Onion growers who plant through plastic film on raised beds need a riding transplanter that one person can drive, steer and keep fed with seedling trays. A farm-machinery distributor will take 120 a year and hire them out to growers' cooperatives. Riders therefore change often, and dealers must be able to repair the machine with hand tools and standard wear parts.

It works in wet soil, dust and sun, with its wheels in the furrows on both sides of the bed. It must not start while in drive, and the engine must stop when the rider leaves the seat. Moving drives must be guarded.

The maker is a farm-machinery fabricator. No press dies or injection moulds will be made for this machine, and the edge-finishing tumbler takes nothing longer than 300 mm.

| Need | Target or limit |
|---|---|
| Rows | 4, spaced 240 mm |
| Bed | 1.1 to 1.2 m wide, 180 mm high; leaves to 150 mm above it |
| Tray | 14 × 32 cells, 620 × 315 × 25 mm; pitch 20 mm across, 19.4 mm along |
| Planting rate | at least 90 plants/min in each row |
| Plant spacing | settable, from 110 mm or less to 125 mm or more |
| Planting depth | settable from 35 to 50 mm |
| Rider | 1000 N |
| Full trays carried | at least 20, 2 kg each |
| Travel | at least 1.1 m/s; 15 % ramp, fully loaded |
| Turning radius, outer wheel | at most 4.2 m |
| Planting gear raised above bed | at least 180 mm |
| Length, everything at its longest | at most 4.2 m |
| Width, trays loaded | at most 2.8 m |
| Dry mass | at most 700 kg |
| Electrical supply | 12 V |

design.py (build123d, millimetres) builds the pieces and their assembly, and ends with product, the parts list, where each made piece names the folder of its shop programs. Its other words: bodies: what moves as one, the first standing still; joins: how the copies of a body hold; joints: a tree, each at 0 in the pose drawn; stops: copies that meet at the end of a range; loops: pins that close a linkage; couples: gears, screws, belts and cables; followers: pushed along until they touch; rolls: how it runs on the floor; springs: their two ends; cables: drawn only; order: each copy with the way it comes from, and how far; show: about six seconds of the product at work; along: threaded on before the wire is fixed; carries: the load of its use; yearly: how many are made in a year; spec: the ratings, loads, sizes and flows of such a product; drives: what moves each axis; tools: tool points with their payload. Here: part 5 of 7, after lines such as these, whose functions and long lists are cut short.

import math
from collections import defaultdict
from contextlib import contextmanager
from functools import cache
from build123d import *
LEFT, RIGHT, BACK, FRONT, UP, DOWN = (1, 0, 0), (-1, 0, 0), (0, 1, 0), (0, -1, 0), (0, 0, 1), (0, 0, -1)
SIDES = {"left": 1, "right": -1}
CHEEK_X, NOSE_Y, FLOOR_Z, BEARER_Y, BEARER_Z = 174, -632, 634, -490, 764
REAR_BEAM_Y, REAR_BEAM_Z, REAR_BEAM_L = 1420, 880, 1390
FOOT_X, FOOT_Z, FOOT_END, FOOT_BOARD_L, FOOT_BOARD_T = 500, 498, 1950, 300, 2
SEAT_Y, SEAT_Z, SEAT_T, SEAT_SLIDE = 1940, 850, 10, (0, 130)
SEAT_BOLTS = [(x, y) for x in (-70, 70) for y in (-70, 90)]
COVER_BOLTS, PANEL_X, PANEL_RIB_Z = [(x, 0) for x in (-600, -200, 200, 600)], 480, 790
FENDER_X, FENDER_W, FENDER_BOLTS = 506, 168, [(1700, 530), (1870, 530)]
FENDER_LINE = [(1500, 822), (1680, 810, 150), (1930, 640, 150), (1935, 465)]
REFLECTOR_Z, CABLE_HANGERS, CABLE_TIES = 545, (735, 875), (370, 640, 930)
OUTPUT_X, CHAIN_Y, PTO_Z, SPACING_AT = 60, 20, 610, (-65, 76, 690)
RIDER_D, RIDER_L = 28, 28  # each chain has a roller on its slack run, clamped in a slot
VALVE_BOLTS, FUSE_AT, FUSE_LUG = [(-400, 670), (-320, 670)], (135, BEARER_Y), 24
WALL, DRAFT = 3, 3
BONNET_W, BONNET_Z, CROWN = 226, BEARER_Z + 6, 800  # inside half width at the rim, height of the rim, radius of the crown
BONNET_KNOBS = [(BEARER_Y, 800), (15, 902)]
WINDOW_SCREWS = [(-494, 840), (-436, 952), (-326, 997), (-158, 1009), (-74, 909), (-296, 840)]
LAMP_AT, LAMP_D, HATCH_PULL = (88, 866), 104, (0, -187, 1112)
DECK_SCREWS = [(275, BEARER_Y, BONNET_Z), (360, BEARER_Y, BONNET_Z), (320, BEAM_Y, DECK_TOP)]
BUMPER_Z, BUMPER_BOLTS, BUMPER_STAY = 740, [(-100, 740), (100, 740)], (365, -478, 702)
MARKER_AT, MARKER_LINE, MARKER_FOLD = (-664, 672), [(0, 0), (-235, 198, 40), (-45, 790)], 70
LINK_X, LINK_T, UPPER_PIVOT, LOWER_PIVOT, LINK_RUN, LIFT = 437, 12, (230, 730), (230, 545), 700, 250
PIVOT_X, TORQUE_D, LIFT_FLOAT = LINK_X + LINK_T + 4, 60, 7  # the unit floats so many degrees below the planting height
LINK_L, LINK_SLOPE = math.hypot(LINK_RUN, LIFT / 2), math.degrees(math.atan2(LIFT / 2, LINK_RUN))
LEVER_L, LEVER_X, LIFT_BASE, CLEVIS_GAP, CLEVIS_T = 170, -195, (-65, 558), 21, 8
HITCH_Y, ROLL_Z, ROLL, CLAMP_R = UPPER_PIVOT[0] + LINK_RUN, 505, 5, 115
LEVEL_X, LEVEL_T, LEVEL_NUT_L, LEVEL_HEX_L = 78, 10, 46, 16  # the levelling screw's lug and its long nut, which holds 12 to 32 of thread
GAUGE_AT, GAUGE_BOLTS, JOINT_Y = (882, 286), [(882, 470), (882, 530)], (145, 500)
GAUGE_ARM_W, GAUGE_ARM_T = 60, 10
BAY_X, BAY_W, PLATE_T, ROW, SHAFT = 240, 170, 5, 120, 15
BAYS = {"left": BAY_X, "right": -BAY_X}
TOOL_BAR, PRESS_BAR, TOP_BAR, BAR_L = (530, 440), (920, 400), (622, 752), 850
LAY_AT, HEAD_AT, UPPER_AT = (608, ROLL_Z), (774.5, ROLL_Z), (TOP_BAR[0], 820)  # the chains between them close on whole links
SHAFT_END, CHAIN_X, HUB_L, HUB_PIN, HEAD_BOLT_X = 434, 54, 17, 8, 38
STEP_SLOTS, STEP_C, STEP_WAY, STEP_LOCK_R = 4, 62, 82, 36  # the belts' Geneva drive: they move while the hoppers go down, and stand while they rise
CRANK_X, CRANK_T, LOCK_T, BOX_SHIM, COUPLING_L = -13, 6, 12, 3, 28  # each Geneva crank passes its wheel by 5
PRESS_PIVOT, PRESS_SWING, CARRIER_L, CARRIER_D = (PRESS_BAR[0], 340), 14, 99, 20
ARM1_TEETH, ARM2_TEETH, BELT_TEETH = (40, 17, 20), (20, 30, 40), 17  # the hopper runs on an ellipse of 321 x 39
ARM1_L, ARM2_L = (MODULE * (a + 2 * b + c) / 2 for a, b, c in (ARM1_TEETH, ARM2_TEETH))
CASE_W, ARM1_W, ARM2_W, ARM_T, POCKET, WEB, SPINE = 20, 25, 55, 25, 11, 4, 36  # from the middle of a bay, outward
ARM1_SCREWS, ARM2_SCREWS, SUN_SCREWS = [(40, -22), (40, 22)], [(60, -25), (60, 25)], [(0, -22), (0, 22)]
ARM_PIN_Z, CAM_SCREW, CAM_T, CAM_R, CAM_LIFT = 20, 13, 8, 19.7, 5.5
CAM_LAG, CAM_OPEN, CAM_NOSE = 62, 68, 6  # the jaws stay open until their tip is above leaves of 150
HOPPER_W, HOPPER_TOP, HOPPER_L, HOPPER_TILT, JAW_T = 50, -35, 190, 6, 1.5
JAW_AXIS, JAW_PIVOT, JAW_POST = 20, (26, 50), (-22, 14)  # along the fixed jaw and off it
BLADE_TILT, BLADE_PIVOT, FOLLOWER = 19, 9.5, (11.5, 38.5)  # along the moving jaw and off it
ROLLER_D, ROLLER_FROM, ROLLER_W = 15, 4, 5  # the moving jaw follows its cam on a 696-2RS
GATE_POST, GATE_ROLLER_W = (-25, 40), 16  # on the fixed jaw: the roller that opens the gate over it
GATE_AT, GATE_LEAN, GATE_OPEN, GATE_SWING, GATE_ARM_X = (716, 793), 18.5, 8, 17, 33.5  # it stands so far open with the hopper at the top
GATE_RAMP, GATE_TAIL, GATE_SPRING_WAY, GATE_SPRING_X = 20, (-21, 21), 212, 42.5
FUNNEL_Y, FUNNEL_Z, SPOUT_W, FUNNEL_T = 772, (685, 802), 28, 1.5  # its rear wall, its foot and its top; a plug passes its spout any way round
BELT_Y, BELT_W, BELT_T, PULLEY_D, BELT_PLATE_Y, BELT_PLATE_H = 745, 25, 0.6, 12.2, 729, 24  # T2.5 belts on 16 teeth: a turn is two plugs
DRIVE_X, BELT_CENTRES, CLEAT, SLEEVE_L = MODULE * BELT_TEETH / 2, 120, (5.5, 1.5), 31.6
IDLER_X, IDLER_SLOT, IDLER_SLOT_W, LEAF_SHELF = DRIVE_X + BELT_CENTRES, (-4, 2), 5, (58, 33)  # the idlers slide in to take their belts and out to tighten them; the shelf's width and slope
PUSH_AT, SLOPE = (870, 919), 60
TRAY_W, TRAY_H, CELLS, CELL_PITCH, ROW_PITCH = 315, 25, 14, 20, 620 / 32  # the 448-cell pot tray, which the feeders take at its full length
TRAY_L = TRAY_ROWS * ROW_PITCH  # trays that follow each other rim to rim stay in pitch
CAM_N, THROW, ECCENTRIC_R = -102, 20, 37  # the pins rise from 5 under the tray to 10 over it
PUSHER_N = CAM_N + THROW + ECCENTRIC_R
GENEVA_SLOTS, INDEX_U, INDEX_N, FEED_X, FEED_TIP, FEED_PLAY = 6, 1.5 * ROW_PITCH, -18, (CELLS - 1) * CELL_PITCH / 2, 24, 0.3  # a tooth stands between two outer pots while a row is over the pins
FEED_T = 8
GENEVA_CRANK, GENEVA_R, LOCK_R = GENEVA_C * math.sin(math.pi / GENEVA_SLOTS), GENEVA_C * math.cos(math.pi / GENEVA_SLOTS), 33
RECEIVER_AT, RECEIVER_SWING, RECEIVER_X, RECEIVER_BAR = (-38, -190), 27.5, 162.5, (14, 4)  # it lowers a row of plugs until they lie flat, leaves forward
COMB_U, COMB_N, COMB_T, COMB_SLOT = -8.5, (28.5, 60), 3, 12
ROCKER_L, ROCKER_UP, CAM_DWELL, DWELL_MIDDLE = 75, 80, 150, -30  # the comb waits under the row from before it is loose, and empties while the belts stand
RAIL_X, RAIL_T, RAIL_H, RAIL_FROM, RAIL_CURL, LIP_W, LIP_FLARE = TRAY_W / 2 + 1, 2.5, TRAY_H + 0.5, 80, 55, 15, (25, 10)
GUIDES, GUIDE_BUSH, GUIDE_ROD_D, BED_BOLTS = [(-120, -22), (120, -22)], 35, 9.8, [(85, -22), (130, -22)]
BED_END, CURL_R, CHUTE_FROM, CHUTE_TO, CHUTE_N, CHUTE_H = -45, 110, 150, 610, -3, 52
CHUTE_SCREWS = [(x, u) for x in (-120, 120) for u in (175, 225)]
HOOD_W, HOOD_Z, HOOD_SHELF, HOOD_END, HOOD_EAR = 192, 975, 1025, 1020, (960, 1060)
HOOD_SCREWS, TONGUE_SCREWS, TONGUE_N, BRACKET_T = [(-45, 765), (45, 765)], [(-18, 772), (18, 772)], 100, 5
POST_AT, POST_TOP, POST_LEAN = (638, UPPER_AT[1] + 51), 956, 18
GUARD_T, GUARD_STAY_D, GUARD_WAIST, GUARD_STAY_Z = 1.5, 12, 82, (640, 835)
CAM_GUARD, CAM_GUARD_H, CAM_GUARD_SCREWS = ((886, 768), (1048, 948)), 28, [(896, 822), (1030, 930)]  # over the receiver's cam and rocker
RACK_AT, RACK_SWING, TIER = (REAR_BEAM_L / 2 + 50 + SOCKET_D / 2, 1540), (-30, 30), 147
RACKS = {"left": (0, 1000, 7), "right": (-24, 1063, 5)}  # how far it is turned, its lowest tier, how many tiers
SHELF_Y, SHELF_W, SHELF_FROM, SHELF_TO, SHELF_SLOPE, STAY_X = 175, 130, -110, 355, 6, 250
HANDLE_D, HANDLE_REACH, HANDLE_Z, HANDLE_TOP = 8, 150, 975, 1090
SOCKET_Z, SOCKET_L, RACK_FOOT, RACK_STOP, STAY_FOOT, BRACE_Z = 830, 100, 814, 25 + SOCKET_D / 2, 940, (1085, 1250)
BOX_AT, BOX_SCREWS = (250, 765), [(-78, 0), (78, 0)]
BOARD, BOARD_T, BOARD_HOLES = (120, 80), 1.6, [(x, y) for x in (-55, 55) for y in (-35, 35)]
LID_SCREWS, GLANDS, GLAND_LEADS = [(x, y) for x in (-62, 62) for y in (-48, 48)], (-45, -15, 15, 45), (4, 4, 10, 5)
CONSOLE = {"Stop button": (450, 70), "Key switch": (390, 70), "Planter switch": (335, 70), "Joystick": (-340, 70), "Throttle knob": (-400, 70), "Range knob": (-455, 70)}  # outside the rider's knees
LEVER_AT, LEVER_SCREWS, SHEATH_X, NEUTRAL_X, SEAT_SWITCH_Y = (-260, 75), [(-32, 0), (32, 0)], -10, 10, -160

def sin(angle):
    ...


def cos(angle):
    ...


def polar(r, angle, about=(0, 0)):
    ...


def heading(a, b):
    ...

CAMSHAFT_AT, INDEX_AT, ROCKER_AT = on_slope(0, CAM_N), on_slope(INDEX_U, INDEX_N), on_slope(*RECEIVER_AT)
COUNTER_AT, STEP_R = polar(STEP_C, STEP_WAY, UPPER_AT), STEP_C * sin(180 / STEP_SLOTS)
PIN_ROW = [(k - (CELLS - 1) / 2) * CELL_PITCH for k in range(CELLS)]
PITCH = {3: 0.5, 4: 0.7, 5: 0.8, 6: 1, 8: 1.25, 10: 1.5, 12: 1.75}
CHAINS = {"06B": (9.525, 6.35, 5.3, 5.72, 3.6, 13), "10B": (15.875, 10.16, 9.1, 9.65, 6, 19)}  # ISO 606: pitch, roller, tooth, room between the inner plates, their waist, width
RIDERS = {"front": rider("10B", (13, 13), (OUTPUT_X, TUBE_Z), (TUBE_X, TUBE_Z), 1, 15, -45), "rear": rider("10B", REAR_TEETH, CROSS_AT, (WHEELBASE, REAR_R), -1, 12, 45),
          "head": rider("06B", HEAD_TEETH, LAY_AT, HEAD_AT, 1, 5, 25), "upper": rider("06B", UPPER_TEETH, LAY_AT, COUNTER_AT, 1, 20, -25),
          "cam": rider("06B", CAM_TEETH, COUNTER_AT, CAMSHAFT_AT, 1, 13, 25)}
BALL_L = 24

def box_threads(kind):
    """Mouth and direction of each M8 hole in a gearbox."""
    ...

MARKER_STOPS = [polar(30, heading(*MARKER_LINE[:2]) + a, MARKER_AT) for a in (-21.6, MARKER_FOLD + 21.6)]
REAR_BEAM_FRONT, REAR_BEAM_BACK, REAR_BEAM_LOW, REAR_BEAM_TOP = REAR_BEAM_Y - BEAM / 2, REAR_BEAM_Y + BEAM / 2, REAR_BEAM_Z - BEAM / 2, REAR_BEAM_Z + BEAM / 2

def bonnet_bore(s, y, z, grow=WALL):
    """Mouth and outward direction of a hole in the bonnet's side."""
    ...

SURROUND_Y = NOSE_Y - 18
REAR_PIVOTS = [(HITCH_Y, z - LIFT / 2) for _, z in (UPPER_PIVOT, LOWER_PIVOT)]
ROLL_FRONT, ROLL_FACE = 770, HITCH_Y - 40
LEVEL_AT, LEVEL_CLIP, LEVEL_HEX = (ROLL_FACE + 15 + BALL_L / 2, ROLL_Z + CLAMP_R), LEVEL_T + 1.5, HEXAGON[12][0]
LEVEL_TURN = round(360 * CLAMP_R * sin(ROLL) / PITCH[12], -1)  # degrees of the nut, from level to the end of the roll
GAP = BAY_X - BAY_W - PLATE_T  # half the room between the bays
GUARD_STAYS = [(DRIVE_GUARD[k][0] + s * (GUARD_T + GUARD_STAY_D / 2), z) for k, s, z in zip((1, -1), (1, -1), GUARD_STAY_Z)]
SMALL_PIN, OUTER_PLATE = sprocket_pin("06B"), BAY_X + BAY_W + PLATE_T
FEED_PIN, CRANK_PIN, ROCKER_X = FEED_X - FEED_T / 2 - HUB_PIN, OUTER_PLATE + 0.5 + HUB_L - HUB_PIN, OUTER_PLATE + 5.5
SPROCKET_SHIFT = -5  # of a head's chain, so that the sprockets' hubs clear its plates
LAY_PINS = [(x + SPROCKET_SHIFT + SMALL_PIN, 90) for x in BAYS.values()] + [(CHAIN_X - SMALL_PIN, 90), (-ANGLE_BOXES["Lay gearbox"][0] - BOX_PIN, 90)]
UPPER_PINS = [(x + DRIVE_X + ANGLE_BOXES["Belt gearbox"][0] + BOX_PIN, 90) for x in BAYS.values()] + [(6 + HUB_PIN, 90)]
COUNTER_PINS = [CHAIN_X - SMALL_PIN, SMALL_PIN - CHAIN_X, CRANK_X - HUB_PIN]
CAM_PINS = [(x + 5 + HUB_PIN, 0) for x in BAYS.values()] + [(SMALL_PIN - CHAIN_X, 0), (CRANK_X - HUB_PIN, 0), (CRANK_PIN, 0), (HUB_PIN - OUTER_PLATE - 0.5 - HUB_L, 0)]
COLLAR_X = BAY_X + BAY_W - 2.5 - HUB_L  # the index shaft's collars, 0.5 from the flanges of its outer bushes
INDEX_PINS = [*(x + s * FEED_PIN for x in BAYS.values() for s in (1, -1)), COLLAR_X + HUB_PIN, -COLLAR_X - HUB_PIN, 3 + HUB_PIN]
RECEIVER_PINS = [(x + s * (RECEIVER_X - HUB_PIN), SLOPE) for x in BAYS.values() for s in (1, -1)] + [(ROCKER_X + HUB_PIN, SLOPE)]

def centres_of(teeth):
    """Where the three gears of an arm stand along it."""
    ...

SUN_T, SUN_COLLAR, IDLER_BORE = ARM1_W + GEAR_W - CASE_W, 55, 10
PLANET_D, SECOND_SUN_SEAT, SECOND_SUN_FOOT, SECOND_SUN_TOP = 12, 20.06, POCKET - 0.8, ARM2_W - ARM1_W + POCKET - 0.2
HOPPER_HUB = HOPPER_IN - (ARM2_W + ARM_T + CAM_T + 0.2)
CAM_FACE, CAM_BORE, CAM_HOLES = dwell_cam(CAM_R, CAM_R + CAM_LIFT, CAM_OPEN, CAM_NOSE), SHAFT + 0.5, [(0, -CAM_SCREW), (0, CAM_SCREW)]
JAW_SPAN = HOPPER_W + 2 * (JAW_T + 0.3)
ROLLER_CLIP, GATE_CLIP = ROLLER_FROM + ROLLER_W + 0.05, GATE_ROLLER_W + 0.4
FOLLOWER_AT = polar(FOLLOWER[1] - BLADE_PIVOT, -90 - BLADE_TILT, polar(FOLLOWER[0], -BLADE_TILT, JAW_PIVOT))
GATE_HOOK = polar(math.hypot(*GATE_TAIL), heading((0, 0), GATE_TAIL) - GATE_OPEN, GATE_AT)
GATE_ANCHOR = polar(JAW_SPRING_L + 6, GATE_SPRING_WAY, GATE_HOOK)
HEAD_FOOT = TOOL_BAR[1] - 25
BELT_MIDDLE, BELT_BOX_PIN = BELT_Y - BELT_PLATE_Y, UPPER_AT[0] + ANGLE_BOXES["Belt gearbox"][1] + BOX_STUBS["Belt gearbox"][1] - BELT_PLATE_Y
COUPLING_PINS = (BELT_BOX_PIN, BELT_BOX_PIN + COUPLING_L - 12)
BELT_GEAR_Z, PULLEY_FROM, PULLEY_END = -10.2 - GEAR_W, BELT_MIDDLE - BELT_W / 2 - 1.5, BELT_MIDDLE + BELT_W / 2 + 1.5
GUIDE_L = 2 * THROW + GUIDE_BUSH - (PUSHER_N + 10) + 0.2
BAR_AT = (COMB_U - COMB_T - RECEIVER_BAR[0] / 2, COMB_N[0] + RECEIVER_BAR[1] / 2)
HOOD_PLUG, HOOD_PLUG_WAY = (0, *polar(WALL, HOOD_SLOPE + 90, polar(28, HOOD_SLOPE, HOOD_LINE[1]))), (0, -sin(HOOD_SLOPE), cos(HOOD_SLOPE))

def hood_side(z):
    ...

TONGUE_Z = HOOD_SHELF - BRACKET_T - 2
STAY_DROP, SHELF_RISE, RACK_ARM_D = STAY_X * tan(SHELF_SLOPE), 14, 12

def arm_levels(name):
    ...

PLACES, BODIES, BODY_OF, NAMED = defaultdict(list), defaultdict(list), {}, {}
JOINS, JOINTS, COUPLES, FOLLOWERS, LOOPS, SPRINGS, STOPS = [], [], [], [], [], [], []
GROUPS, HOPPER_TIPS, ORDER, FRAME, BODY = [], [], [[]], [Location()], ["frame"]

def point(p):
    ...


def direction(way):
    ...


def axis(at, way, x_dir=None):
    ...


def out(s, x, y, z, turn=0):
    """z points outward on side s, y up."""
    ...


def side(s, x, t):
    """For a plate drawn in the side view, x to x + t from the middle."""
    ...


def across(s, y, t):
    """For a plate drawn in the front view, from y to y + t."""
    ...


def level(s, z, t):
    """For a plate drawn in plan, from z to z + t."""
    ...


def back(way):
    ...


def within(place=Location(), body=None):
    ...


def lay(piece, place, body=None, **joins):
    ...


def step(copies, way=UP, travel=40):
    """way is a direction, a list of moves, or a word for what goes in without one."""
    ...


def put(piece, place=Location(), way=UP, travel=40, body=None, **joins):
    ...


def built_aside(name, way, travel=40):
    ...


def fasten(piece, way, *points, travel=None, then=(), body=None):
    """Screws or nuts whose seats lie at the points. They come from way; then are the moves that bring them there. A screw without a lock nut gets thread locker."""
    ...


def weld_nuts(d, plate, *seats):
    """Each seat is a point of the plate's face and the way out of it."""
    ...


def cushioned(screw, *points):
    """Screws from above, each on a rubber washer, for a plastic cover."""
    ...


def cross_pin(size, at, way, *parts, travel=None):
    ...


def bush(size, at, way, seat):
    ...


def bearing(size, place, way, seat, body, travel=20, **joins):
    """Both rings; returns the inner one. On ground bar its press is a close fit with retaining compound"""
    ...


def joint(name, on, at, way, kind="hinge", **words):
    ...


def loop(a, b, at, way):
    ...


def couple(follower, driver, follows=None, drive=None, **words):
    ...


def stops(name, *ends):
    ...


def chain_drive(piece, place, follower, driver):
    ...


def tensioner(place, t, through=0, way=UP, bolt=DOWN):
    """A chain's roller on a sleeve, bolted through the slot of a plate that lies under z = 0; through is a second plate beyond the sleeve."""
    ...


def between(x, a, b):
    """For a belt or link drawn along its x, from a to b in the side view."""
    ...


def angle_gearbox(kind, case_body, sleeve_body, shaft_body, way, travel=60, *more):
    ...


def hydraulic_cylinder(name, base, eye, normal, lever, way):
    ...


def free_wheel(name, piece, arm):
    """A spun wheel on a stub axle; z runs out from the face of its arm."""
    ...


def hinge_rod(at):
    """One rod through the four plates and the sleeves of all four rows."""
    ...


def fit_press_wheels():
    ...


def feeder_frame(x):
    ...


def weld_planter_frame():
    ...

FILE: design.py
def hopper(name, x, h, shaft):
    """The jaws under the hopper shaft; x runs down the fixed jaw and z off it."""
    body = BODY_OF[shaft]
    at = Vector(x + h * ROW, HEAD_AT[0], HEAD_AT[1] + ARM1_L + ARM2_L)
    jaw_frame = axis(at, (0, -cos(HOPPER_TILT), sin(HOPPER_TILT)), (0, -sin(HOPPER_TILT), -cos(HOPPER_TILT))) * Pos(0, 0, -JAW_AXIS)
    outward, inward, half = (0, h, 0), (0, -h, 0), HOPPER_W / 2
    with within(jaw_frame, body):
        moving = joint(f"{name} jaw", body, (JAW_PIVOT[0], 0, JAW_PIVOT[1]), FRONT, range=[0, 11])
        with built_aside(f"{name} hopper", outward, 16):
            fixed = put("Fixed jaw")
            HOPPER_TIPS.append((fixed, point((HOPPER_L - 20, 0, JAW_T))))
            hub = put("Hopper hub", axis((0, -h * half, JAW_AXIS), outward, (cos(HOPPER_TILT), 0, -sin(HOPPER_TILT))), inward, weld=fixed)
            put("Jaw post", axis((JAW_POST[0], h * half, JAW_POST[1]), outward), outward, weld=fixed)
            gate_frame = axis((GATE_POST[0], h * half, GATE_POST[1]), outward, LEFT)
            gate_post = put("Jaw post", gate_frame, outward, weld=fixed)
            blade_frame = axis((JAW_PIVOT[0], 0, JAW_PIVOT[1]), (-sin(BLADE_TILT), 0, -cos(BLADE_TILT)), (cos(BLADE_TILT), 0, -sin(BLADE_TILT))) * Pos(0, 0, -BLADE_PIVOT)
            with within(blade_frame, moving), built_aside(f"{name} jaw", DOWN, 60):
                blade = put("Moving jaw")
                put("Jaw post", axis((FOLLOWER[0], -h * JAW_SPAN / 2, FOLLOWER[1]), (0, -h, 0)), (0, -h, 0), weld=blade)
                with within(axis((FOLLOWER[0], h * JAW_SPAN / 2, FOLLOWER[1]), (0, h, 0), DOWN)):
                    post = put("Roller post", weld=blade)
                    follower = put("Cam roller", Pos(0, 0, ROLLER_FROM))
                    put("E-clip 5", Pos(0, 0, ROLLER_CLIP + 0.05), RIGHT, 15, snap=post)
            pin = put("Jaw pin", axis((JAW_PIVOT[0], h * JAW_SPAN / 2, JAW_PIVOT[1]), outward), outward, 60)
            put("E-clip 5", axis((JAW_PIVOT[0], -h * (JAW_SPAN / 2 + 0.225), JAW_PIVOT[1]), inward, DOWN), UP, 15, snap=pin)
            with within(gate_frame):
                NAMED[f"{name} gate roller"] = put("Gate roller", Pos(0, 0, 0.2))
                put("E-clip 5", Pos(0, 0, GATE_CLIP + 0.05), RIGHT, 15, snap=gate_post)
            a, b = (Vector(p[0], h * (half + 7.5), p[1]) for p in (JAW_POST, FOLLOWER_AT))
            reach = (b - a).normalized() * 3
            spring = put("Jaw spring", axis(a + reach, b - a), outward, 15)
            SPRINGS.append({"copy": spring, "from": [body, point(a + reach)], "to": [moving, point(b - reach)]})
    cross_pin("4x24", at - Vector(h * (half + HOPPER_HUB / 2), 0, 0), BACK, hub, shaft)
    return moving, follower


def bushed_idler(piece, place, body):
    with within(place, body), built_aside(body, DOWN, 15):
        idler = put(piece)
        bush("8x10x10", (0, 0, POCKET - 0.8), UP, idler)
    return idler

def planter_arms(name, x, h, plate, shaft):
    """One row's planter; in its frame x points up the arms and z away from the middle of the bay."""
    first, spin, floor = BODY_OF[shaft], (0, 0, -h), POCKET - 0.2
    with within(axis((x, *HEAD_AT), (h, 0, 0), UP)):
        sun = put("Sun gear", Pos(0, 0, CASE_W), UP, 40)
        fasten("Countersunk M4x20", UP, *[(*p, CASE_W + SUN_T) for p in SUN_SCREWS])
        put("Face seal 55", Pos(0, 0, CASE_W), UP, 25, press=sun)  # its lip runs on the cover; both gear cases are packed with grease, their covers on liquid gasket
        bearing("6002", Pos(0, 0, CASE_W + SUN_T - 9), UP, sun, first, 30, press=shaft)
        put("Spacer 15x20x2", Pos(0, 0, CASE_W + SUN_T), UP, 20, first)
        _, idler_at, _ = centres_of(ARM1_TEETH)
        idler_body = joint(f"{name} first idler", first, (idler_at, 0, 0), spin)
        second = joint(f"{name} second arm", first, (ARM1_L, 0, 0), spin)
        with within(Pos(0, 0, ARM1_W), first), built_aside(f"{name} first arm", UP, 30):
            arm = put("First arm")
            seal = put("Face seal 24", Pos(ARM1_L, 0, ARM_T))
            with built_aside(f"{name} second sun", UP):
                sun2 = put("Second sun", Pos(ARM1_L, 0), press=[arm, seal])
                bush("12x14x15", (ARM1_L, 0, SECOND_SUN_FOOT), DOWN, sun2)
                bush("12x14x15", (ARM1_L, 0, SECOND_SUN_TOP), UP, sun2)
            put("Dowel 8x24", Pos(idler_at, 0, 0.2), press=arm)
            idler = bushed_idler("First idler", Pos(idler_at, 0, 0.4), idler_body)
            planet = put("Planet shaft", Pos(ARM1_L, 0), DOWN, 60, second)
            put("First cover", Pos(0, 0, -1), DOWN)
            fasten("Screw M4x12", DOWN, *[(*p, -1) for p in ARM1_SCREWS])
        cross_pin("4x30", (0, 0, ARM1_W + ARM_PIN_Z), BACK, arm, shaft)
        couple(idler, sun, drive=first, ratio=ARM1_TEETH[0] / ARM1_TEETH[1])
        couple(planet, idler, ratio=-ARM1_TEETH[1] / ARM1_TEETH[2])
        _, idler_at, _ = centres_of(ARM2_TEETH)
        with within(Pos(ARM1_L, 0, ARM2_W), second):
            idler_body = joint(f"{name} second idler", second, (idler_at, 0, 0), spin)
            hopper_body = joint(f"{name} hopper", second, (ARM2_L, 0, 0), spin)
            with built_aside(f"{name} second arm", UP, 30):
                arm = put("Second arm")
                bush("15x17x14", (ARM2_L, 0, ARM_T), UP, arm)
                put("Dowel 8x24", Pos(idler_at, 0, 0.2), press=arm)
                with within(Pos(ARM2_L, 0, ARM_T) * Rot(0, 0, -h * CAM_LAG)):
                    cam = put("Jaw cam")
                    fasten("Countersunk M4x20", UP, *[(*p, CAM_T) for p in CAM_HOLES])
                idler = bushed_idler("Second idler", Pos(idler_at, 0, 0.4) * Rot(0, 0, 180 / ARM2_TEETH[1]), idler_body)
                gear = put("Hopper shaft", Pos(ARM2_L, 0), DOWN, 50, hopper_body)
                put("Second cover", Pos(0, 0, -1), DOWN)
                fasten("Screw M4x12", DOWN, *[(*p, -1) for p in ARM2_SCREWS])
            cross_pin("4x30", (0, 0, ARM_PIN_Z), BACK, arm, planet)
        couple(idler, sun2, drive=second, ratio=ARM2_TEETH[0] / ARM2_TEETH[1])
        couple(gear, idler, ratio=-ARM2_TEETH[1] / ARM2_TEETH[2])
    jaw, follower = hopper(name, x, h, gear)
    FOLLOWERS.append({"joint": jaw, "between": [follower, cam], "toward": -1})


def planting_head(name, x):
    body = joint(f"{name} first arms", "planter", (x, *HEAD_AT), RIGHT)
    with built_aside(f"{name} head", DOWN, 380):
        foot = put("Head foot", Pos(x, TOOL_BAR[0], HEAD_FOOT - 10))
        plates = [put("Head plate", side(1, x + w, 6), weld=foot) for w in (CASE_W - 6, -CASE_W)]
        sprocket = put("Sprocket 06B 13", out(1, x + SPROCKET_SHIFT, *HEAD_AT, 90), UP, 80, body)
        shaft = put("Head shaft", axis((x, *HEAD_AT), LEFT, BACK), LEFT, 90, body)
        cross_pin("4x24", (x + SPROCKET_SHIFT + SMALL_PIN, *HEAD_AT), UP, sprocket, shaft)
        for h, plate, row in zip((1, -1), plates, "ab"):
            planter_arms(f"{name} {row}", x, h, plate, shaft)
    fasten("Bolt M10x60", UP, *[(x + s * HEAD_BOLT_X, TOOL_BAR[0], TOOL_BAR[1] + 25) for s in (1, -1)])
    return sprocket


def gate(name, x, h):
    """It holds a plug in its funnel until the hopper has come up under it."""
    body, outward = joint(f"{name} gate", "planter", (x, *GATE_AT), RIGHT, range=[-GATE_OPEN, GATE_SWING - GATE_OPEN]), (h, 0, 0)
    hook, anchor = (Vector(x + h * GATE_SPRING_X, *at) for at in (GATE_HOOK, GATE_ANCHOR))
    with built_aside(body, [(0, -20, 0), (0, 0, 28), (0, -20, 0), (0, 0, -600)]), within(Pos(x, *GATE_AT) * Rot(-GATE_OPEN, 0, 0), body):
        sleeve = put("Press sleeve", out(1, 0, 0, 0))
        flap = put("Gate flap", Rot(GATE_LEAN, 0, 0) * across(1, CARRIER_D / 2, FUNNEL_T), BACK, weld=sleeve)
        arm = put("Gate arm", side(h, GATE_ARM_X, 3), outward, weld=[sleeve, flap])
        put("Spring anchor", out(h, GATE_SPRING_X, *GATE_TAIL), outward, 20, press=arm)
        for s in (1, -1):
            bush("12x14x15", (s * CARRIER_L / 2, 0, 0), (s, 0, 0), sleeve)
    put("Spring anchor", axis(anchor, back(outward)), back(outward), 20, press=NAMED[f"{name} wall"])
    reach = (hook - anchor).normalized() * 3
    SPRINGS.append({"copy": put("Jaw spring", axis(anchor + reach, reach), (0, *polar(1, GATE_SPRING_WAY - 90)), 20), "from": ["planter", point(anchor + reach)], "to": [body, point(hook - reach)]})
    FOLLOWERS.append({"joint": body, "between": [arm, NAMED[f"{name} gate roller"]], "toward": -1})


def fit_gates():
    for name, x in BAYS.items():
        for h, row in ((1, "a"), (-1, "b")):
            gate(f"{name} {row}", x + h * ROW, h)
    hinge_rod(GATE_AT)


def cross_belts(name, x):
    plate, feet = NAMED[f"{name} belt plate"], [Vector(mouth) for mouth, _ in box_threads("Belt gearbox")[:2]]
    with within(Pos(x + DRIVE_X, *UPPER_AT) * Rot(0, 0, 180)):
        drive = joint(f"{name} a drive pulley", "planter", (0, 0, 0), FRONT)
        with built_aside(f"{name} belt gearbox", BACK, 120):
            _, sleeve, stub = angle_gearbox("Belt gearbox", "planter", "upper shaft", drive, UP)
            with within(axis((0, UPPER_AT[0] - BELT_PLATE_Y, 0), FRONT, UP), drive):
                coupling = put("Belt coupling")
                cross_pin("4x24", (0, 0, COUPLING_PINS[0]), RIGHT, coupling, stub)
        step([lay("Shim 10x26x3", axis(at, DOWN)) for at in feet], BACK)  # peeled until the upper shaft turns freely
        fasten("Bolt M8x55", DOWN, *[at - Vector(0, 0, BOX_SHIM + 40) for at in feet])
    couple(stub, sleeve, ratio=2, unit=True)
    gears, idlers = [], [(0, s * IDLER_X) for s in (1, -1)]
    with within(axis((x, BELT_PLATE_Y, UPPER_AT[1]), BACK, UP)):
        for s, row in ((1, "a"), (-1, "b")):
            body = drive if s > 0 else joint(f"{name} b drive pulley", "planter", (0, -DRIVE_X, 0), UP)
            idle = joint(f"{name} {row} idle pulley", "planter", (0, s * IDLER_X, 0), UP)
            bush("12x14x10 flanged", (0, s * DRIVE_X, 0), UP, plate)
            with within(Pos(0, s * DRIVE_X) * Rot(0, 0, (s < 0) * -180 / BELT_TEETH), body):
                gears.append(put("Belt gear", Pos(0, 0, BELT_GEAR_Z), (0, s, 0), 60))
                with built_aside(f"{name} {row} drive pulley", UP, 60):
                    shaft = put("Pulley shaft")
                    pulley = put("Drive pulley", press=shaft)
                cross_pin("4x24", (0, 0, BELT_GEAR_Z - 6), RIGHT, gears[-1], shaft)
                if s > 0:
                    cross_pin("4x24", (0, 0, COUPLING_PINS[1]), RIGHT, coupling, shaft)
            put("Washer M4", Pos(0, s * IDLER_X))
            put("Spacer 4x6x30", Pos(0, s * IDLER_X, 0.8))
            idler = put("Idle pulley", Pos(0, s * IDLER_X), body=idle)
            put("Washer M4", Pos(0, s * IDLER_X, SLEEVE_L - 0.8))
            chain_drive("Cross belt", axis((0, s * DRIVE_X, BELT_MIDDLE), (0, 0, -s), (0, s, 0)), idler, pulley)
        put("Stripper comb", Pos(0, 0, SLEEVE_L) * Rot(0, 0, -90), UP, 30)
        for piece, z, way in (("Screw M4x55", SLEEVE_L + 2, UP), ("Lock nut M4", -10, DOWN)):
            step([lay("Washer M4", axis((*at, z), way)) for at in idlers], way, 25)
            fasten(piece, way, *[(*at, z + 0.8 * way[2]) for at in idlers])
    couple(gears[1], gears[0], ratio=-1)
    return sleeve


def feeder_bed(name, x):
    with within(feeder_frame(x)):
        pusher = joint(f"{name} pusher", "planter", (0, 0, 0), UP, "slide", range=[-2 * THROW, 0])
        sliding = joint(f"{name} tray", "planter", (0, 0, 0), FRONT, "slide")
        with built_aside(f"{name} bed", BACK, 420):
            bed = put("Feeder bed", Pos(0, 0, -3))
            for s in (1, -1):
                rail = put("Tray rail", side(s, RAIL_X, RAIL_T), weld=bed)
                put("Rail lip", side(s, RAIL_X + RAIL_T - LIP_W, LIP_W), weld=rail)
                weld_nuts(6, bed, *[((s * (BAY_W - 3), *at), (-s, 0, 0)) for at in BED_BOLTS])
            chute = put("Chute", Location(), DOWN, 70)
            fasten("Countersunk M4x20", UP, *[(*at, 0) for at in CHUTE_SCREWS])
            under = CHUTE_N - WALL - 0.1  # the formed floor is a little thicker than the walls
            step([lay("Washer M4", axis((*at, under), DOWN)) for at in CHUTE_SCREWS], DOWN, 15)
            fasten("Lock nut M4", DOWN, *[(*at, under - 0.8) for at in CHUTE_SCREWS])
            step([lay("Guide rod", Pos(*at, -GUIDE_L)) for at in GUIDES], DOWN)
            fasten("Countersunk M4x20", UP, *[(*at, 0) for at in GUIDES])
            NAMED[f"{name} tray"] = put("Fed tray", Location(), BACK, 130, sliding)  # the feed wheels and the pins are timed to it
            put("Fed seedlings", axis((0, 15, TRAY_H), UP, BACK), body=sliding, rests=NAMED[f"{name} tray"])
            for at in GUIDES:
                spring = put("Pusher spring", Pos(*at, PUSHER_N + 10), DOWN, 110)
                SPRINGS.append({"copy": spring, "from": [pusher, point((*at, PUSHER_N + 10))], "to": ["planter", point((*at, -3))]})
            with within(Pos(0, 0, PUSHER_N), pusher), built_aside(f"{name} pusher", DOWN, 145):
                plate = put("Pusher plate")
                step([lay("Dowel 5x80", Pos(px, 0), press=plate) for px in PIN_ROW], UP, 15)
                step([lay("Bush 10x14x35", Pos(*at, 10), press=plate) for at in GUIDES], DOWN, 15)
            step([lay("Washer M6", axis((*at, -GUIDE_L), DOWN)) for at in GUIDES], DOWN)
            fasten("Bolt M6x12", DOWN, *[(*at, -GUIDE_L - 1.6) for at in GUIDES])
        for s in (1, -1):
            fasten("Screw M6x16", (s, 0, 0), *[(s * (BAY_W + PLATE_T), *at) for at in BED_BOLTS])
    NAMED[f"{name} bed"] = [bed, chute]
    return plate


def on_hub(name, piece, place, t, way, travel, body, flipped=False):
    """A plate welded to a hub: place is the hub's shoulder, and the plate lies behind it."""
    with within(place, body), built_aside(name, way, travel):
        hub = put("Shaft hub")
        return hub, put(piece, Pos(0, 0, -t), DOWN, weld=hub)


def pin_hubs(shaft, at, way, pins):
    for x, part in pins:
        cross_pin("4x24", (x, *at), way, part, shaft)


UP_SLOPE, UNDER_BED = (0, cos(SLOPE), sin(SLOPE)), (0, sin(SLOPE), -cos(SLOPE))


def fit_index_shaft():
    body = joint("index", "planter", (0, *INDEX_AT), LEFT)
    hubs = []
    for name, x in BAYS.items():
        for s in (1, -1):
            place = axis((x + s * (FEED_X - FEED_T / 2), *INDEX_AT), (-s, 0, 0), UNDER_BED)
            hub, wheel = on_hub(f"{name} feed wheel {s}", "Feed wheel", place, FEED_T, [(10, 0, 0), (0, -10 * s, 0), (30, 0, 0)], 30, body)
            hubs.append(hub)
        couple(NAMED[f"{name} tray"], wheel, ratio=ROW_PITCH * GENEVA_SLOTS / 360)
    hubs += [put("Shaft hub", axis((s * COLLAR_X, *INDEX_AT), (s, 0, 0), UNDER_BED), UNDER_BED, 40, body) for s in (1, -1)]  # as collars
    toward_cam = heading(INDEX_AT, CAMSHAFT_AT)
    with within(out(1, 3, *INDEX_AT), body), built_aside("Geneva wheel", (0, 1, 0), 200):
        hubs.append(put("Shaft hub", Rot(0, 0, SLOPE + 90)))
        star = put("Geneva wheel", Pos(0, 0, -5) * Rot(0, 0, toward_cam), DOWN, weld=hubs[-1])
    shaft = put("Index shaft", out(1, 0, *INDEX_AT), LEFT, BAR_L + 10, body)
    pin_hubs(shaft, INDEX_AT, UNDER_BED, zip(INDEX_PINS, hubs))
    return star


def fit_camshaft(pushers, star, rocker_pin):
    away, pins = heading(INDEX_AT, CAMSHAFT_AT), []
    with within(out(1, 0, *CAMSHAFT_AT, SLOPE), "feed"):
        for (name, x), pusher in zip(BAYS.items(), pushers):
            with built_aside(f"{name} eccentric", LEFT, 100):
                pins.append(put("Shaft hub", Pos(0, 0, x + 5)))
                disc = put("Eccentric", Pos(0, THROW, x) * Rot(0, 0, 90), DOWN, weld=pins[-1])
            FOLLOWERS.append({"joint": BODY_OF[pusher], "between": [pusher, disc], "toward": -1})
        NAMED["cam sprocket"] = put("Sprocket 06B 35", Pos(0, 0, -CHAIN_X), LEFT, 160)
        pins.append(NAMED["cam sprocket"])
        with built_aside("Geneva driver", [(*polar(25, away - SLOPE), 0), (*polar(150, away - SLOPE + 90), 0)]):
            pins.append(put("Shaft hub", axis((0, 0, CRANK_X), DOWN, LEFT)))
            with within(Rot(0, 0, away - SLOPE)):
                crank = put("Geneva crank", Pos(0, 0, CRANK_X), weld=pins[-1])
                lock = put("Geneva lock", Pos(0, 0, CRANK_X + CRANK_T), weld=crank)
                peg = put("Dowel 10x24", Pos(GENEVA_CRANK, 0, CRANK_X), press=crank)
        FOLLOWERS.append({"joint": "index", "between": [star, peg, lock], "pushed": True})
        shaft = put("Camshaft", Location(), UP, 2 * SHAFT_END + 10)
        with built_aside("receiver cam", UP, 30):
            pins.append(put("Shaft hub", axis((0, 0, OUTER_PLATE + 0.5 + HUB_L), DOWN, LEFT)))
            dwell = heading(CAMSHAFT_AT, polar(ROCKER_L, ROCKER_UP, ROCKER_AT)) + DWELL_MIDDLE
            cam = put("Receiver cam", Pos(0, 0, OUTER_PLATE + 0.5 + HUB_L) * Rot(0, 0, dwell - SLOPE), weld=pins[-1])
        FOLLOWERS.append({"joint": "receiver", "between": [rocker_pin, cam], "toward": 1})
        pins.append(put("Shaft hub", Pos(0, 0, -OUTER_PLATE - 0.5 - HUB_L), DOWN))  # as a collar
        for (x, _), part in zip(CAM_PINS, pins):
            cross_pin("4x24", (0, 0, x), LEFT, part, shaft)


def fit_receivers():
    body, hubs = joint("receiver", "planter", (0, *ROCKER_AT), LEFT, range=[0, RECEIVER_SWING]), []
    for name, x in BAYS.items():
        with within(feeder_frame(x), body), built_aside(f"{name} receiver", UP, 330):
            bar = put("Receiver", Pos(0, BAR_AT[0], COMB_N[0]))
            put("Receiver comb", across(1, COMB_U - COMB_T, COMB_T), BACK, weld=bar)
            for s in (1, -1):
                arm = put("Receiver arm", side(s, RECEIVER_X, 5) * Pos(RECEIVER_AT) * Rot(0, 0, heading(RECEIVER_AT, BAR_AT)), (s, 0, 0), weld=bar)
                hubs.append(put("Shaft hub", axis((s * RECEIVER_X, *RECEIVER_AT), (-s, 0, 0), BACK), (-s, 0, 0), weld=arm))
    shaft = put("Receiver shaft", out(1, 0, *ROCKER_AT), LEFT, 2 * SHAFT_END + 10, body)
    with within(out(1, ROCKER_X, *ROCKER_AT), body), built_aside("rocker", UP, 30):
        hubs.append(put("Shaft hub", Rot(0, 0, SLOPE)))
        rocker = put("Receiver rocker", Pos(0, 0, -5) * Rot(0, 0, ROCKER_UP), DOWN, weld=hubs[-1])
        pin = put("Dowel 10x24", Pos(*polar(ROCKER_L, ROCKER_UP), -5), press=rocker)
    pin_hubs(shaft, ROCKER_AT, back(UP_SLOPE), zip([x for x, _ in RECEIVER_PINS], hubs))
    return pin


def fit_hood(name, x):
    with within(Pos(x, 0)):
        with built_aside(f"{name} hood post", FRONT, 200):
            foot = put("Post foot", Pos(0, UPPER_AT[0], POST_AT[1] - 6))
            post = put("Hood post", axis((0, *POST_AT), (0, sin(POST_LEAN), cos(POST_LEAN)), LEFT), weld=foot)
            bracket = put("Hood bracket", weld=post)
            weld_nuts(6, bracket, *[((*p, HOOD_SHELF - BRACKET_T), DOWN) for p in HOOD_SCREWS])
            put("Tongue", Pos(0, 0, TONGUE_Z), DOWN)
            fasten("Screw M4x6", DOWN, *[(*p, TONGUE_Z) for p in TONGUE_SCREWS])
        fasten("Bolt M8x16", UP, *[(DRIVE_X - px, UPPER_AT[0] - py, POST_AT[1]) for (px, py, _), _ in box_threads("Belt gearbox")[2:]])
        hood = put("Hood", Location(), (0, -0.5, 0.866), 300)
        put("Tube plug 32", axis(HOOD_PLUG, HOOD_PLUG_WAY), HOOD_PLUG_WAY, 10, press=hood)
        cushioned("Screw M6x16", *[(*p, HOOD_SHELF + WALL) for p in HOOD_SCREWS])
        for s in (1, -1):
            put("Hood spacer", out(s, BAY_W + PLATE_T, *HOOD_EAR), DOWN, 100)
            put("Rubber washer", out(s, hood_side(HOOD_EAR[1]) + WALL, *HOOD_EAR), (s, 0, 0), 10)
            fasten("Screw M5x25", (s, 0, 0), (s * (hood_side(HOOD_EAR[1]) + WALL + 2), *HOOD_EAR))


def fit_belt_steps(belt_sleeves):
    """The countershaft, and the Geneva drive by which it turns the upper shaft; returns its two sprockets."""
    with within(out(1, 6, *UPPER_AT), "upper shaft"), built_aside("step wheel", BACK, 200):
        hub = put("Shaft hub", Rot(0, 0, 90))
        star = put("Step wheel", Pos(0, 0, -8) * Rot(0, 0, STEP_WAY), DOWN, weld=hub)
    shaft = put("Upper shaft", out(1, 0, *UPPER_AT), LEFT, BAR_L + 10, "upper shaft")
    pin_hubs(shaft, UPPER_AT, UP, zip([x for x, _ in UPPER_PINS], [*belt_sleeves, hub]))
    with within(out(1, 0, *COUNTER_AT, 90), "countershaft"):
        with built_aside("step driver", [(0, 0, -10), (120, 0, 0)]):
            hub = put("Shaft hub", axis((0, 0, CRANK_X), DOWN, LEFT))
            with within(Pos(0, 0, CRANK_X) * Rot(0, 0, STEP_WAY + 180 / STEP_SLOTS + 90)):
                crank = put("Step crank", weld=hub)
                lock = put("Step lock", Pos(0, 0, CRANK_T), weld=crank)
                pegs = step([lay("Dowel 8x24", Pos(s * STEP_R, 0, -5), press=crank) for s in (1, -1)])
        sprockets = [put(piece, axis((0, 0, s * CHAIN_X), (0, 0, -s), LEFT), LEFT, 120) for piece, s in (("Sprocket 06B 26", 1), ("Sprocket 06B 10", -1))]
        for k in range(3):
            step([lay("Spacer 15x20x2", axis((0, 0, s * (CHAIN_X + CHAINS["06B"][2] / 2 + 2 * k)), (0, 0, s))) for s in (1, -1)], LEFT, 120)
        shaft = put("Countershaft", Rot(0, 0, -90), UP, 2 * (GAP + PLATE_T) + 5)
        for x, part in zip(COUNTER_PINS, [*sprockets, hub]):
            cross_pin("4x24", (0, 0, x), LEFT, part, shaft)
    FOLLOWERS.append({"joint": "upper shaft", "between": [star, *pegs, lock], "pushed": True})
    return sprockets


def fit_drive_guard():
    with built_aside("drive guard", UP, 600):
        guard = put("Drive guard", out(1, 0, 0, 0))
        step([lay("Guard stay", out(1, 0, *at), weld=guard) for at in GUARD_STAYS], LEFT, 2 * GAP)
    for s in (1, -1):
        for at, way in zip(GUARD_STAYS, (FRONT, BACK)):
            fasten("Bolt M6x12", (s, 0, 0), (s * (GAP + PLATE_T), *at), then=[tuple(Vector(way) * 200)])


def fit_cam_guard():
    step([lay("Spacer 8x12x28", out(1, OUTER_PLATE, *at)) for at in CAM_GUARD_SCREWS], LEFT)
    put("Cam guard", side(1, OUTER_PLATE + CAM_GUARD_H, GUARD_T), LEFT)
    fasten("Bolt M8x35", LEFT, *[(OUTER_PLATE + CAM_GUARD_H + GUARD_T, *at) for at in CAM_GUARD_SCREWS])


def fit_planter_drive(heads, belt_sleeves):
    lay_body, small = joint("lay shaft", "planter", (0, *LAY_AT), RIGHT), "Sprocket 06B 13"
    with within(Pos(0, *LAY_AT)):
        _, sleeve, stub = angle_gearbox("Lay gearbox", "planter", lay_body, joint("lay input", "planter", (0, 0, 0), BACK, after={"levelling nut": 0, "lift": 0}), FRONT, 180)
        fasten("Bolt M8x16", DOWN, *[(x, y, z - 6) for (x, y, z), _ in box_threads("Lay gearbox")])
    couple(sleeve, stub, ratio=1, unit=True)
    lays = [put(small, out(1, x + SPROCKET_SHIFT, *LAY_AT, 90), UP, 80, lay_body) for x in BAYS.values()]
    lays.append(put(small, out(-1, -CHAIN_X, *LAY_AT, 90), UP, 80, lay_body))
    shaft = put("Lay shaft", out(1, 0, *LAY_AT), LEFT, BAR_L + 10, lay_body)
    pin_hubs(shaft, LAY_AT, UP, zip([x for x, _ in LAY_PINS], [*lays, sleeve]))
    uppers = fit_belt_steps(belt_sleeves)
    chain_drive("Cam chain", between(-CHAIN_X, COUNTER_AT, CAMSHAFT_AT), NAMED["cam sprocket"], uppers[1])
    chain_drive("Upper chain", between(CHAIN_X, LAY_AT, COUNTER_AT), uppers[0], lays[2])
    for x, head, sprocket in zip(BAYS.values(), heads, lays):
        chain_drive("Head chain", between(x + SPROCKET_SHIFT, LAY_AT, HEAD_AT), head, sprocket)
        tensioner(out(1, x - RIDER_L / 2, *RIDERS["head"][0]), 6, 6, BACK)
    for name, s in (("upper", 1), ("cam", -1)):
        tensioner(out(-s, -GAP, *RIDERS[name][0]), PLATE_T)
    return stub


def levelling_screw():
    """A rod end on the clamp bolt, and a long nut in the hitch. The unit is top-heavy: with the clamp slack, this thread holds its roll and sets it, 0.9 degrees a turn."""
    pin, seat = (0, *LEVEL_AT), (LEVEL_X, *LEVEL_AT)
    screw = joint("levelling screw", "planter", pin, BACK)
    body = joint("levelling nut", screw, seat, LEFT, "screw", pitch=PITCH[12], range=[-LEVEL_TURN, LEVEL_TURN], after={"lift": 0, "lay input": 0})
    LOOPS.append({"between": [body, "hitch"], "type": "ball", "at": point((LEVEL_X + LEVEL_T / 2, *LEVEL_AT))})
    with built_aside(screw, [(-20, 0, 0), (0, 80, 0)]):
        nut = put("Levelling nut", axis(seat, LEFT, UP), body=body)
        step([lay("Rod end", axis(pin, BACK, LEFT), screw), lay("Rod end ball", axis(pin, BACK, LEFT))], RIGHT)
    with within(axis(seat, LEFT, UP), body):
        put("Washer 12x20x1", Pos(0, 0, LEVEL_CLIP - 1.1), UP, 10)
        put("E-clip 9", Pos(0, 0, LEVEL_CLIP), RIGHT, 20, snap=nut)


def fit_hitch():
    with within(body="hitch"), built_aside("hitch", BACK, 220):
        tube = put("Hitch tube", out(1, 0, HITCH_Y, ROLL_Z))
        put("Roll pin", axis((0, HITCH_Y + 30, ROLL_Z), FRONT), FRONT, 80, weld=tube)
        lug = put("Roll lug", across(1, ROLL_FACE, 10) * Pos(0, ROLL_Z), FRONT, 140, weld=tube)
        put("Levelling lug", side(1, LEVEL_X, LEVEL_T), weld=tube)
        for name, s in SIDES.items():
            NAMED[f"{name} post"] = put("Hitch post", side(s, PIVOT_X, 10), (s, 0, 0), weld=tube)
        for name, s in SIDES.items():
            for y, z in REAR_PIVOTS:
                bush("16x18x10 flanged", (s * PIVOT_X, y, z), (-s, 0, 0), NAMED[f"{name} post"])
    put("End washer M12", axis((0, ROLL_FRONT - 0.5, ROLL_Z), FRONT), FRONT, 20, "hitch")
    fasten("Bolt M12x25", FRONT, (0, ROLL_FRONT - 5.5, ROLL_Z), body="hitch")
    washer = put("End washer M12", axis((0, ROLL_FACE + 10, ROLL_Z + CLAMP_R), BACK), BACK, 20)
    levelling_screw()
    clamp, = fasten("Bolt M12x55", BACK, (0, LEVEL_AT[0] + BALL_L / 2, LEVEL_AT[1]))
    joint("planter", "hitch", (0, ROLL_FACE, ROLL_Z), BACK, range=[-ROLL, ROLL], holds_by=[washer, lug])
    stops("planter", (-ROLL, clamp, lug), (ROLL, clamp, lug))
    stops("levelling nut", (-LEVEL_TURN, clamp, lug), (LEVEL_TURN, clamp, lug))

def fit_planter():
    front, rear = Vector(0, JOINT_Y[0], PTO_Z), Vector(0, JOINT_Y[1], ROLL_Z)
    run = (rear - front).normalized()
    joint("lift", "frame", (0, *UPPER_PIVOT), LEFT, range=[-LIFT_FLOAT, round(2 * LINK_SLOPE, 1)], after={"levelling nut": 0, "lay input": 0})  # the cylinder's whole stroke
    joint("hitch", "lift", (0, *REAR_PIVOTS[0]), LEFT)
    joint("feed", "planter", (0, *CAMSHAFT_AT), RIGHT)
    joint("countershaft", "planter", (0, *COUNTER_AT), RIGHT)
    joint("upper shaft", "planter", (0, *UPPER_AT), LEFT)
    for name, on, at, way, kind in (("rear cross", "lay input", rear, UP, "hinge"), ("cardan bar", "rear cross", rear, LEFT, "hinge"), ("cardan tube", "cardan bar", front, run, "slide"), ("front cross", "cardan tube", front, LEFT, "hinge")):
        joint(name, on, at, way, kind)
    for s in (1, -1):
        loop("front cross", "power take-off", front + Vector(0, 0, 16 * s), UP)
    yoke, *_ = step([lay("Front yoke", axis(front, UP, BACK), "power take-off"), lay("Front cross", axis(front, UP, BACK), "front cross"), lay("Cardan tube", axis(front, LEFT, run), "cardan tube")], BACK, 60)
    cross_pin("6x40", front - Vector(0, 42, 0), DOWN, yoke, NAMED["pto"])
    with within(body="planter"), built_aside("planting unit", [tuple(run * 130), (0, 0, 800)]):
        weld_planter_frame()
        belt_sleeves = [cross_belts(name, x) for name, x in BAYS.items()]
        heads = [planting_head(name, x) for name, x in BAYS.items()]
        fit_gates()
        rocker_pin = fit_receivers()
        pushers = [feeder_bed(name, x) for name, x in BAYS.items()]
        star = fit_index_shaft()
        fit_camshaft(pushers, star, rocker_pin)
        stub = fit_planter_drive(heads, belt_sleeves)
        yoke, *_ = step([lay("Rear yoke", axis(rear, UP, FRONT), "lay input"), lay("Rear cross", axis(rear, UP, FRONT), "rear cross"), lay("Cardan bar", axis(rear, LEFT, run), "cardan bar")], FRONT, 60)
        cross_pin("6x40", rear + Vector(0, 42, 0), UP, yoke, stub)
        fit_press_wheels()
        fit_hitch()
        fit_drive_guard()
    tip = polar(LEVER_L, -90 - LINK_SLOPE, UPPER_PIVOT)
    NAMED["lift cylinder"] = hydraulic_cylinder("lift", (LEVER_X - 10, *LIFT_BASE), (LEVER_X - 10, *tip), RIGHT, "lift", [(0, 70, 0), (-100, 0, 0), (0, 0, -300)])
    with within(body="lift"), built_aside("rock shaft", [(0, 0, 100), (1.5, 0, 0), (0, 0, 600)]):
        tube = put("Torque tube", out(1, -LINK_X, *UPPER_PIVOT))
        put("Lift lever", out(1, LEVER_X, *UPPER_PIVOT, -90 - LINK_SLOPE), RIGHT, 270, weld=tube)
        put("Lever cheek", out(1, LEVER_X - CLEVIS_GAP - CLEVIS_T, *UPPER_PIVOT, -90 - LINK_SLOPE), RIGHT, 240, weld=tube)
        for s in (1, -1):
            put("Lift link", side(s, LINK_X, LINK_T) * Pos(UPPER_PIVOT) * Rot(0, 0, -LINK_SLOPE), (s, 0, 0), weld=tube)
    for name, s in SIDES.items():
        lower = joint(f"{name} lower link", "frame", (0, *LOWER_PIVOT), LEFT)
        loop(lower, "hitch", (s * LINK_X, *REAR_PIVOTS[1]), LEFT)
        put("Lift link", side(s, LINK_X, LINK_T) * Pos(LOWER_PIVOT) * Rot(0, 0, -LINK_SLOPE), FRONT, 60, lower)
        for body, pivots in (("lift", (UPPER_PIVOT, REAR_PIVOTS[0])), (lower, (LOWER_PIVOT, REAR_PIVOTS[1]))):
            for x in (LINK_X + LINK_T, PIVOT_X + 10.2):
                step([lay("Shim 16x28x2", out(s, x, *p), body) for p in pivots], UP, 40)
            fasten("Shoulder screw 16x16", (s, 0, 0), *[(s * (LINK_X + LINK_T), *p) for p in pivots], travel=31, body=body)
        with within(body="hitch"):
            with built_aside(f"{name} gauge", (s, 0, 0)):
                arm = put("Gauge arm", side(s, PIVOT_X + 10, GAUGE_ARM_T))
                with within(out(s, PIVOT_X + 10 + GAUGE_ARM_T, *GAUGE_AT)):
                    NAMED[f"{name} gauge wheel axle"] = put("Stub axle", weld=arm)
                    free_wheel(f"{name} gauge wheel", "Gauge wheel", arm)
            fasten("Bolt M10x20", (s, 0, 0), *[(s * (PIVOT_X + 10 + GAUGE_ARM_T), *p) for p in GAUGE_BOLTS])
    for at, body in ((LIFT_BASE, "frame"), (tip, "lift")):
        fasten("Shoulder screw 16x30", RIGHT, (LEVER_X, *at), travel=50, body=body)
    with within(body="planter"):
        fit_cam_guard()
        for name, x in BAYS.items():
            fit_hood(name, x)


# ---------------------------------------------------------------- covers, controls and racks

def fit_nose_covers():
    put("Valve block", out(1, CHEEK_X + 6, VALVE_BOLTS[0][0] + 40, VALVE_BOLTS[0][1]), LEFT)
    fasten("Bolt M8x16", RIGHT, *[(CHEEK_X, *p) for p in VALVE_BOLTS])
    for piece, s in (("Left deck", 1), ("Right deck", -1)):
        put(piece, Location(), UP, 200)
        cushioned("Screw M6x16", *[(s * x, y, z + WALL) for x, y, z in DECK_SCREWS])
    with built_aside("bumper", FRONT, 220):
        bumper = put("Bumper", Pos(0, 0, BUMPER_Z))
        for s in (1, -1):
            put("Bumper tab", level(s, BUMPER_STAY[2], 8), DOWN, weld=bumper)
    fasten("Screw M8x25", FRONT, *[(x, NOSE_Y - 12, z) for x, z in BUMPER_BOLTS])
    fasten("Lock nut M8", BACK, *[(x, NOSE_Y, z) for x, z in BUMPER_BOLTS], travel=16, then=[(0, 0, 300)])
    fasten("Bolt M8x16", DOWN, *[(s * BUMPER_STAY[0], BUMPER_STAY[1], BUMPER_STAY[2] - 6) for s in (1, -1)])
    with built_aside("bonnet", UP, 380):
        shell = put("Bonnet")
        put("Hatch pull", glue=put("Bonnet hatch", glue=shell))
        for s in (1, -1):
            mouth, way = bonnet_bore(s, 0, BONNET_Z)
            put("Window", axis(mouth + way * (1 - s), way * s, BACK), tuple(way))
            fasten("Screw M5x12", tuple(way), *[bonnet_bore(s, y, z, WALL + 2)[0] for y, z in WINDOW_SCREWS])
            fasten("Lock nut M5", tuple(-way), *[bonnet_bore(s, y, z, 0)[0] for y, z in WINDOW_SCREWS], travel=10)
        surround = put("Lamp surround", Location(), FRONT, glue=shell)
        place = axis((LAMP_AT[0], SURROUND_Y + 5, LAMP_AT[1]), FRONT)
        ring = put("Lamp ring", place * Pos(0, 0, -4), FRONT, 20, press=surround)
        lamp = lay("Headlamp", place, press=ring)
        step([lamp, lay("Headlamp lens", place, glue=lamp)], FRONT, 45)
    for s in (1, -1):
        mouths = [bonnet_bore(s, y, z) for y, z in BONNET_KNOBS]
        fasten("Knob", tuple(mouths[0][1]), *[mouth for mouth, _ in mouths], travel=14)
    lug, slant = NAMED["marker lug"], heading(*MARKER_LINE[:2])
    pins = step([lay("Spring pin 8x40", out(1, 0, *at), press=lug) for at in MARKER_STOPS], LEFT)
    with within(out(1, 0, *MARKER_AT), "marker"), built_aside("marker", UP, 60):
        eye = put("Marker eye", Pos(0, 0, -10) * Rot(0, 0, slant))
        tube = put("Marker rod", Location(), (*polar(1, slant), 0), weld=eye)
        tip = Vector(MARKER_LINE[2]) - Vector(MARKER_LINE[1][:2])
        put("Marker tip", axis(Vector(MARKER_LINE[2]), tip), tuple(tip.normalized()), 90, press=tube)
    washer = put("Disc spring", out(1, 10, *MARKER_AT), LEFT, 10)
    fasten("Bolt M10x45", LEFT, (11.2, *MARKER_AT))
    fasten("Lock nut M10", RIGHT, (-18, *MARKER_AT))
    joint("marker", "frame", (0, *MARKER_AT), LEFT, range=[0, MARKER_FOLD], holds_by=[washer, eye])
    stops("marker", (0, tube, pins[0]), (MARKER_FOLD, tube, pins[1]))


def fit_rider_place():
    with within(axis((BOX_AT[0], REAR_BEAM_BACK, BOX_AT[1]), FRONT, LEFT)):
        with built_aside("control box", [(0, 0, 30), (0, -250, 0)]):
            put("Control box")
            put("Control board", Pos(0, 0, 12))
            fasten("Screw M3x6", UP, *[(*p, 13.6) for p in BOARD_HOLES], travel=36)
            put("Control lid", Pos(0, 0, 42))
            fasten("Screw M4x12", UP, *[(*p, 45) for p in LID_SCREWS])
        fasten("Screw M5x12", UP, *[(*p, 4) for p in BOX_SCREWS], travel=70)
        fasten("Lock nut M5", DOWN, *[(*p, -2) for p in BOX_SCREWS])
    with within(Pos(0, REAR_BEAM_Y, REAR_BEAM_TOP + 1.5)):
        with built_aside("console", UP, 100):
            put("Beam cover", Pos(0, 0, -1.5))
            for piece, at in CONSOLE.items():
                put(piece, Pos(at), UP, 55)
                put("Switch nut", Pos(*at, -8.5), DOWN, 50)
            with within(Pos(LEVER_AT)):
                base, lever = step([lay("Speed control", Location()), lay("Speed lever", Location(), "speed lever"), lay("Speed grip", Location(), "speed lever"), lay("Neutral switch", Pos(NEUTRAL_X, 0))])[:2]
                joint("speed lever", "frame", (0, 0, 40), LEFT, range=[-25, 25], holds_by=[base, lever])
                stops("speed lever", (-25, lever, base), (25, lever, base))
                fasten("Screw M6x16", UP, *[(*p, 4) for p in LEVER_SCREWS])
                fasten("Lock nut M6", DOWN, *[(*p, -1.5) for p in LEVER_SCREWS], travel=14)
        fasten("Screw M6x16", UP, *[(*p, 0) for p in COVER_BOLTS])
    (y0, z0, _), (y1, z1) = FENDER_LINE[-2:]
    normal = Vector(0, z0 - z1, y1 - y0).normalized()
    for name, s in SIDES.items():
        with built_aside(f"{name} fender", BACK, 480):
            skin = put("Fender skin", side(s, FENDER_X + 1.5, FENDER_W - 3))
            for x, way in ((FENDER_X, -s), (FENDER_X + FENDER_W - 1.5, s)):
                put("Fender side", side(s, x, 1.5), (way, 0, 0), weld=skin)
            put("Reflector", axis((s * (FENDER_X + FENDER_W / 2), y1 + (y0 - y1) * (REFLECTOR_Z - z1) / (z0 - z1), REFLECTOR_Z), normal, RIGHT), BACK, glue=skin)
        fasten("Bolt M6x12", (s, 0, 0), *[(s * (FENDER_X + 1.5), y, z) for y, z in FENDER_BOLTS])
        put("Foot mat", Pos(s * 230, FOOT_END - 150, FOOT_Z + 2), glue=NAMED["foot board"])
    with within(Pos(0, SEAT_Y, SEAT_Z)):
        step([lay("Seat", Location()), lay("Seat switch", Pos(0, SEAT_SWITCH_Y))])
        step([lay("Large washer M8", axis((*p, -SEAT_T), DOWN)) for p in SEAT_BOLTS], DOWN, 10)
        fasten("Bolt M8x20", DOWN, *[(*p, -SEAT_T - 2) for p in SEAT_BOLTS])


# Trays on each rack: the tiers that are full in its front and its rear column
RACK_LOAD = {"left": (range(2, 7), range(1, 7)), "right": (range(1, 5), range(1, 5))}


def fit_rack(name, s):
    body, outward, turn = f"{name} rack", (s, 0, 0), RACKS[name][0]
    x, y = s * RACK_AT[0], RACK_AT[1]
    peg = put("Spring pin 8x40", Pos(x - s * RACK_STOP, y, REAR_BEAM_Z + 41), press=NAMED[f"{name} outrigger"])
    shelves = {}
    with within(Pos(x, y) * Rot(0, 0, 90 + s * (turn - 90)), body):
        with built_aside(body, UP, 130):
            post = put(f"{name.title()} rack post", Pos(0, 0, RACK_FOOT))
            collar = put("Rack collar", Pos(0, 0, SOCKET_Z + SOCKET_L), DOWN, 130, weld=post)
            ties = [put(piece, across(1, -t / 2, t), LEFT, weld=post) for piece, t in (("Rack bar", 6), ("Rack brace", 5))]
            handle = put("Rack handle", across(1, 0, 0), RIGHT, weld=post)
            stay = put(f"{name.title()} rack stay", Pos(STAY_X, 0, STAY_FOOT), LEFT, weld=ties)
            for k, z in enumerate(arm_levels(name)):
                arms = [put("Rack arm", axis(at, BACK), BACK, 300, weld=upright) for at, upright in (((0, 0, z), post), ((STAY_X, 0, z - STAY_DROP), stay))]
                for column in (-1, 1):
                    place = Pos(0, s * column * SHELF_Y, z) * Rot(0, SHELF_SLOPE, 0) * Pos(0, 0, SHELF_RISE)
                    shelves[k, column] = put("Shelf", place, weld=arms), place
                    if k == 0:
                        put("Tray stop", place * axis((SHELF_TO + 5, 0, 8), LEFT, BACK), LEFT, weld=shelves[k, column][0])
        cross_pin("6x40", (0, 0, SOCKET_Z - 3.5), LEFT, post)
        put("Handle grip", Pos(-HANDLE_REACH, 0, HANDLE_TOP), UP, 80, press=handle)
        top = arm_levels(name)[-1]
        for size, tube, u, ends in ((32, post, 0, (top + 20, RACK_FOOT)), (20, stay, STAY_X, (top - 10, STAY_FOOT))):
            for z, way in zip(ends, (UP, DOWN)):
                put(f"Tube plug {size}", axis((u, 0, z), way), way, 10, press=tube)
        for column, tiers in zip((-1, 1), RACK_LOAD[name]):
            for k in tiers:
                shelf, place = shelves[k, column]
                with within(place * Pos(SHELF_TO - TRAY_L, 0, 1)), built_aside(f"{name} tray {k} {column}", [(0, s * column * 215, 0), (600, 0, 0)]):
                    put("Seedlings", Pos(6, 0, TRAY_H), rests=put("Tray", rests=shelf))
        if s > 0:
            shelf, place = shelves[1, -1]
            put("Empty trays", place * Pos(SHELF_TO - TRAY_L, 0, 1), FRONT, 340, rests=shelf)
    clamp, = fasten("Bolt M8x16", outward, (x + s * 32, y, SOCKET_Z + SOCKET_L / 2))
    swing = [a - turn for a in RACK_SWING]
    joint(body, "frame", (x, y, SOCKET_Z), (0, 0, s), range=swing, holds_by=[clamp, post])
    stops(body, *[(a, collar, peg) for a in swing])


def cable(d, finish, *route):
    """A cable or hose through points of the frame; (body, point) is a point of another body."""
    bodies, points = zip(*[(p[0], Vector(p[1])) if isinstance(p[0], str) else ("frame", Vector(p)) for p in route])
    ways = [(b - a).normalized() for a, b in zip(points, points[1:])]
    turns = [ways[0], *((a + b).normalized() for a, b in zip(ways[1:-2], ways[2:-1])), ways[-1]]
    turns = [ways[0], *turns, ways[-1]] if len(points) > 3 else [ways[0], (ways[0] + ways[1]).normalized(), ways[1]]
    return {"d": d, "finish": finish, "through": [[body, point(p), direction(way)] for body, p, way in zip(bodies, points, turns)]}


def along_frame(k):
    """The k-th lead of the bundle that runs from the engine bay, under the left side tube, to the rear beam."""
    return [(215 + 11 * k, -150, 770), (235 + 11 * k, -30, 712), (330, 25 + 11 * k, 705), (430, 35 + 11 * k, 696 + 11 * k), (468.5, 78, 696 + 11 * k), (500, 150, 696 + 11 * k),
            (538 - 11 * k, 300, 715), (541 - 11 * k, 400, 717), (541 - 11 * k, 900, 718), (538 - 11 * k, 1100, 670), (470 - 11 * k, 1270, 660)]
